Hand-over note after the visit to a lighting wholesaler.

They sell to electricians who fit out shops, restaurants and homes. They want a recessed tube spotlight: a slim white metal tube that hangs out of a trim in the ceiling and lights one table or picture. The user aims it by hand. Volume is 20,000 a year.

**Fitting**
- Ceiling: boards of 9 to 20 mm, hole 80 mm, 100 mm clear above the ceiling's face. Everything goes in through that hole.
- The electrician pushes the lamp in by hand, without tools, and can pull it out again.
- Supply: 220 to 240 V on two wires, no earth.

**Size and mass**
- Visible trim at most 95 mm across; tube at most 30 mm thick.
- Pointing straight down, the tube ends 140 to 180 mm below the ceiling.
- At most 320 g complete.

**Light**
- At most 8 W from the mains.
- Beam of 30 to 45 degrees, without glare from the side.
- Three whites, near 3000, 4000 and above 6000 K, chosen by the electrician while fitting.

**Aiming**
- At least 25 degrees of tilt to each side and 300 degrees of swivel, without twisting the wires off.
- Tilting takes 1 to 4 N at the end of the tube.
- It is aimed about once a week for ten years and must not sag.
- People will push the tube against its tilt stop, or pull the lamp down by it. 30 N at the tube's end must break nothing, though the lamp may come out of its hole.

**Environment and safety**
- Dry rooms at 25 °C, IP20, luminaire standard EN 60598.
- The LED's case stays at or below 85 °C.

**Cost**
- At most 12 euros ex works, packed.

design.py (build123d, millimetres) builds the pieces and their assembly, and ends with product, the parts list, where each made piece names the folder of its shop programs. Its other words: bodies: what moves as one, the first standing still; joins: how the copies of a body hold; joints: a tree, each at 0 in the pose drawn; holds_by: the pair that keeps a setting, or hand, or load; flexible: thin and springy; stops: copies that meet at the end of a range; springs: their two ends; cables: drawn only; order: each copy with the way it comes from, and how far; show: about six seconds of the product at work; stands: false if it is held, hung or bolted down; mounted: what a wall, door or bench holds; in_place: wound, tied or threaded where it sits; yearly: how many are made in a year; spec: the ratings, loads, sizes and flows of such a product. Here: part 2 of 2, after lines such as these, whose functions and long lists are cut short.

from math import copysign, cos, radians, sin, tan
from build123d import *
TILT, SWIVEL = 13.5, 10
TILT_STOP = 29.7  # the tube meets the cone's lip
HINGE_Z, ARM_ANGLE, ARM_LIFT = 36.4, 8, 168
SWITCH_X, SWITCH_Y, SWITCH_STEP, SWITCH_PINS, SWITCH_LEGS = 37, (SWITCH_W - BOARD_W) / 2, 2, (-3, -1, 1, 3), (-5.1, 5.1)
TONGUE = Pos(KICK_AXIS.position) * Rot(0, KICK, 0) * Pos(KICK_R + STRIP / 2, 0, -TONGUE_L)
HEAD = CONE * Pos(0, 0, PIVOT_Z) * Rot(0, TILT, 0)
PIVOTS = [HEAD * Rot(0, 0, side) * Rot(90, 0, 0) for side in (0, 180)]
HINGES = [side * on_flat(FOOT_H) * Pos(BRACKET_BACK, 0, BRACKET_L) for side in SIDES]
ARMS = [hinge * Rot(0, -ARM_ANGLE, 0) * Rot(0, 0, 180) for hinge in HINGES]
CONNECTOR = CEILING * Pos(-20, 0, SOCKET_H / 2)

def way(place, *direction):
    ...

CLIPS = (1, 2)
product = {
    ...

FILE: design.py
    # The light engine is built, soldered and tried on the bench; its lead is threaded as tube, cap and bush go on, and gets its plug last
    "order": [
        {"put": ["Trim-1"]},
        {"group": "cone", "steps": [{"put": ["Cone-1"]}, {"put": ["Drag ring-1"], "from": [0, 0, 1], "travel": 30}]},
        {"put": ["@cone"], "from": [0, 0, -1], "travel": 40},
        {"put": ["Retaining ring-1"], "in_place": "opened"},
        *[step for n, hinge, arm in zip(CLIPS, HINGES, ARMS) for step in (
            {"put": [f"Clip bracket-{n}"], "from": way(hinge, 1, 0, 0), "travel": 15},
            {"put": [f"Clip screw-{n}"], "from": way(hinge, 1, 0, 0), "travel": 15},
            {"group": f"arm {n}", "steps": [{"put": [f"Clip arm-{n}"]}, {"put": [f"Clip tip-{n}"], "from": way(arm * TONGUE, 0, 0, -1), "travel": 15}]},
            {"put": [f"@arm {n}"], "from": way(hinge, 1, 0, 0), "travel": 15},
            {"group": f"coil {n}", "steps": [{"put": [f"Clip spring-{n}"]}, {"put": [f"Spring arbor-{n}"], "from": way(hinge, 0, 1, 0), "travel": 15}]},
            {"put": [f"@coil {n}"], "from": way(arm, 0, 0, 1), "travel": 25},
            {"put": [f"Hinge pin-{n}"], "from": way(hinge, 0, 1, 0), "travel": 25})],
        {"put": ["Collar-1"], "from": way(HEAD, 0, 0, 1), "travel": 30},
        *[step for n, pivot in zip(CLIPS, PIVOTS) for step in (
            {"put": [f"Disc spring-{n}"], "from": way(pivot, 0, 0, 1), "travel": 15},
            {"put": [f"Pivot screw-{n}"], "from": way(pivot, 0, 0, 1), "travel": 15})],
        {"group": "light engine", "steps": [
            {"put": ["LED holder-1"]},
            *[{"put": copies, "from": way(HEAD, 0, 0, 1), "travel": 15} for copies in (
                ["LED-1"], ["Thermal pad-1"], ["LED seat-1"], ["Wire sleeve-1", "Wire sleeve-2"])],
            {"put": ["Holder screw-1", "Holder screw-2"], "from": way(HEAD, 0, 0, -1), "travel": 15}]},
        {"group": "tube", "steps": [
            {"put": ["Tube-1"]},
            *[{"put": [part], "from": way(HEAD, 0, 0, -1), "travel": 45} for part in ("@light engine", "Lens-1", "Lens cushion-1", "Anti-glare insert-1")]]},
        {"put": ["@tube"], "from": way(HEAD, 0, 0, -1), "travel": 60},
        {"put": ["Cap-1"], "from": way(HEAD, 0, 0, 1), "travel": 15},
        {"put": ["Strain relief bush-1"], "from": way(HEAD, 0, 0, 1), "travel": 15},
        {"put": ["Driver base-1"], "from": [0, 0, 1], "travel": 30},
        {"group": "board", "steps": [{"put": ["Driver board-1"]},
                                     {"put": ["Colour switch body-1", "Colour switch lever-1"], "from": [0, 0, 1], "travel": 20}]},
        *[{"put": copies, "from": [0, 0, 1], "travel": 30} for copies in (
            ["@board"], ["Strain relief bush-2", "Mains strain relief-1"], ["Driver cover-1"], ["Case screw-1", "Case screw-2"], ["Lead socket-1"])],
        {"put": ["Lead plug-1"], "from": way(CONNECTOR, 1, 0, 0), "travel": 15},
    ],
    "show": [
        {"move": {"clip 1": ARM_LIFT, "clip 2": ARM_LIFT}, "seconds": 1},
        {"move": {"clip 1": 0, "clip 2": 0}, "seconds": 0.6},
        {"light": True, "seconds": 0.5},
        {"move": {"tilt": -TILT_STOP - TILT}, "seconds": 1.2},
        {"move": {"swivel": 160, "colour": SWITCH_STEP}, "seconds": 1.4},
        {"move": {"swivel": 0, "tilt": 0, "colour": 0}, "seconds": 1.4},
    ],
    "stands": False,
    "mounted": ["Trim-1", "Driver base-1"],  # the clips hold the trim up, and the driver only lies on the ceiling's back
    # Mains stays inside the double-insulated driver; its transformer gives the lamp 36 V, so no metal needs an earth
    "spec": {"volts": 230, "watts": 7, "ip": 20, "grams": 290,
             # A hand that forces the tube against its stop, or pulls the lamp out of the ceiling by it
             "loads": [{"joint": "tilt", "newtons": 30}, {"on": "Tube-1", "newtons": 30, "way": [0, 0, -1]}]},
}
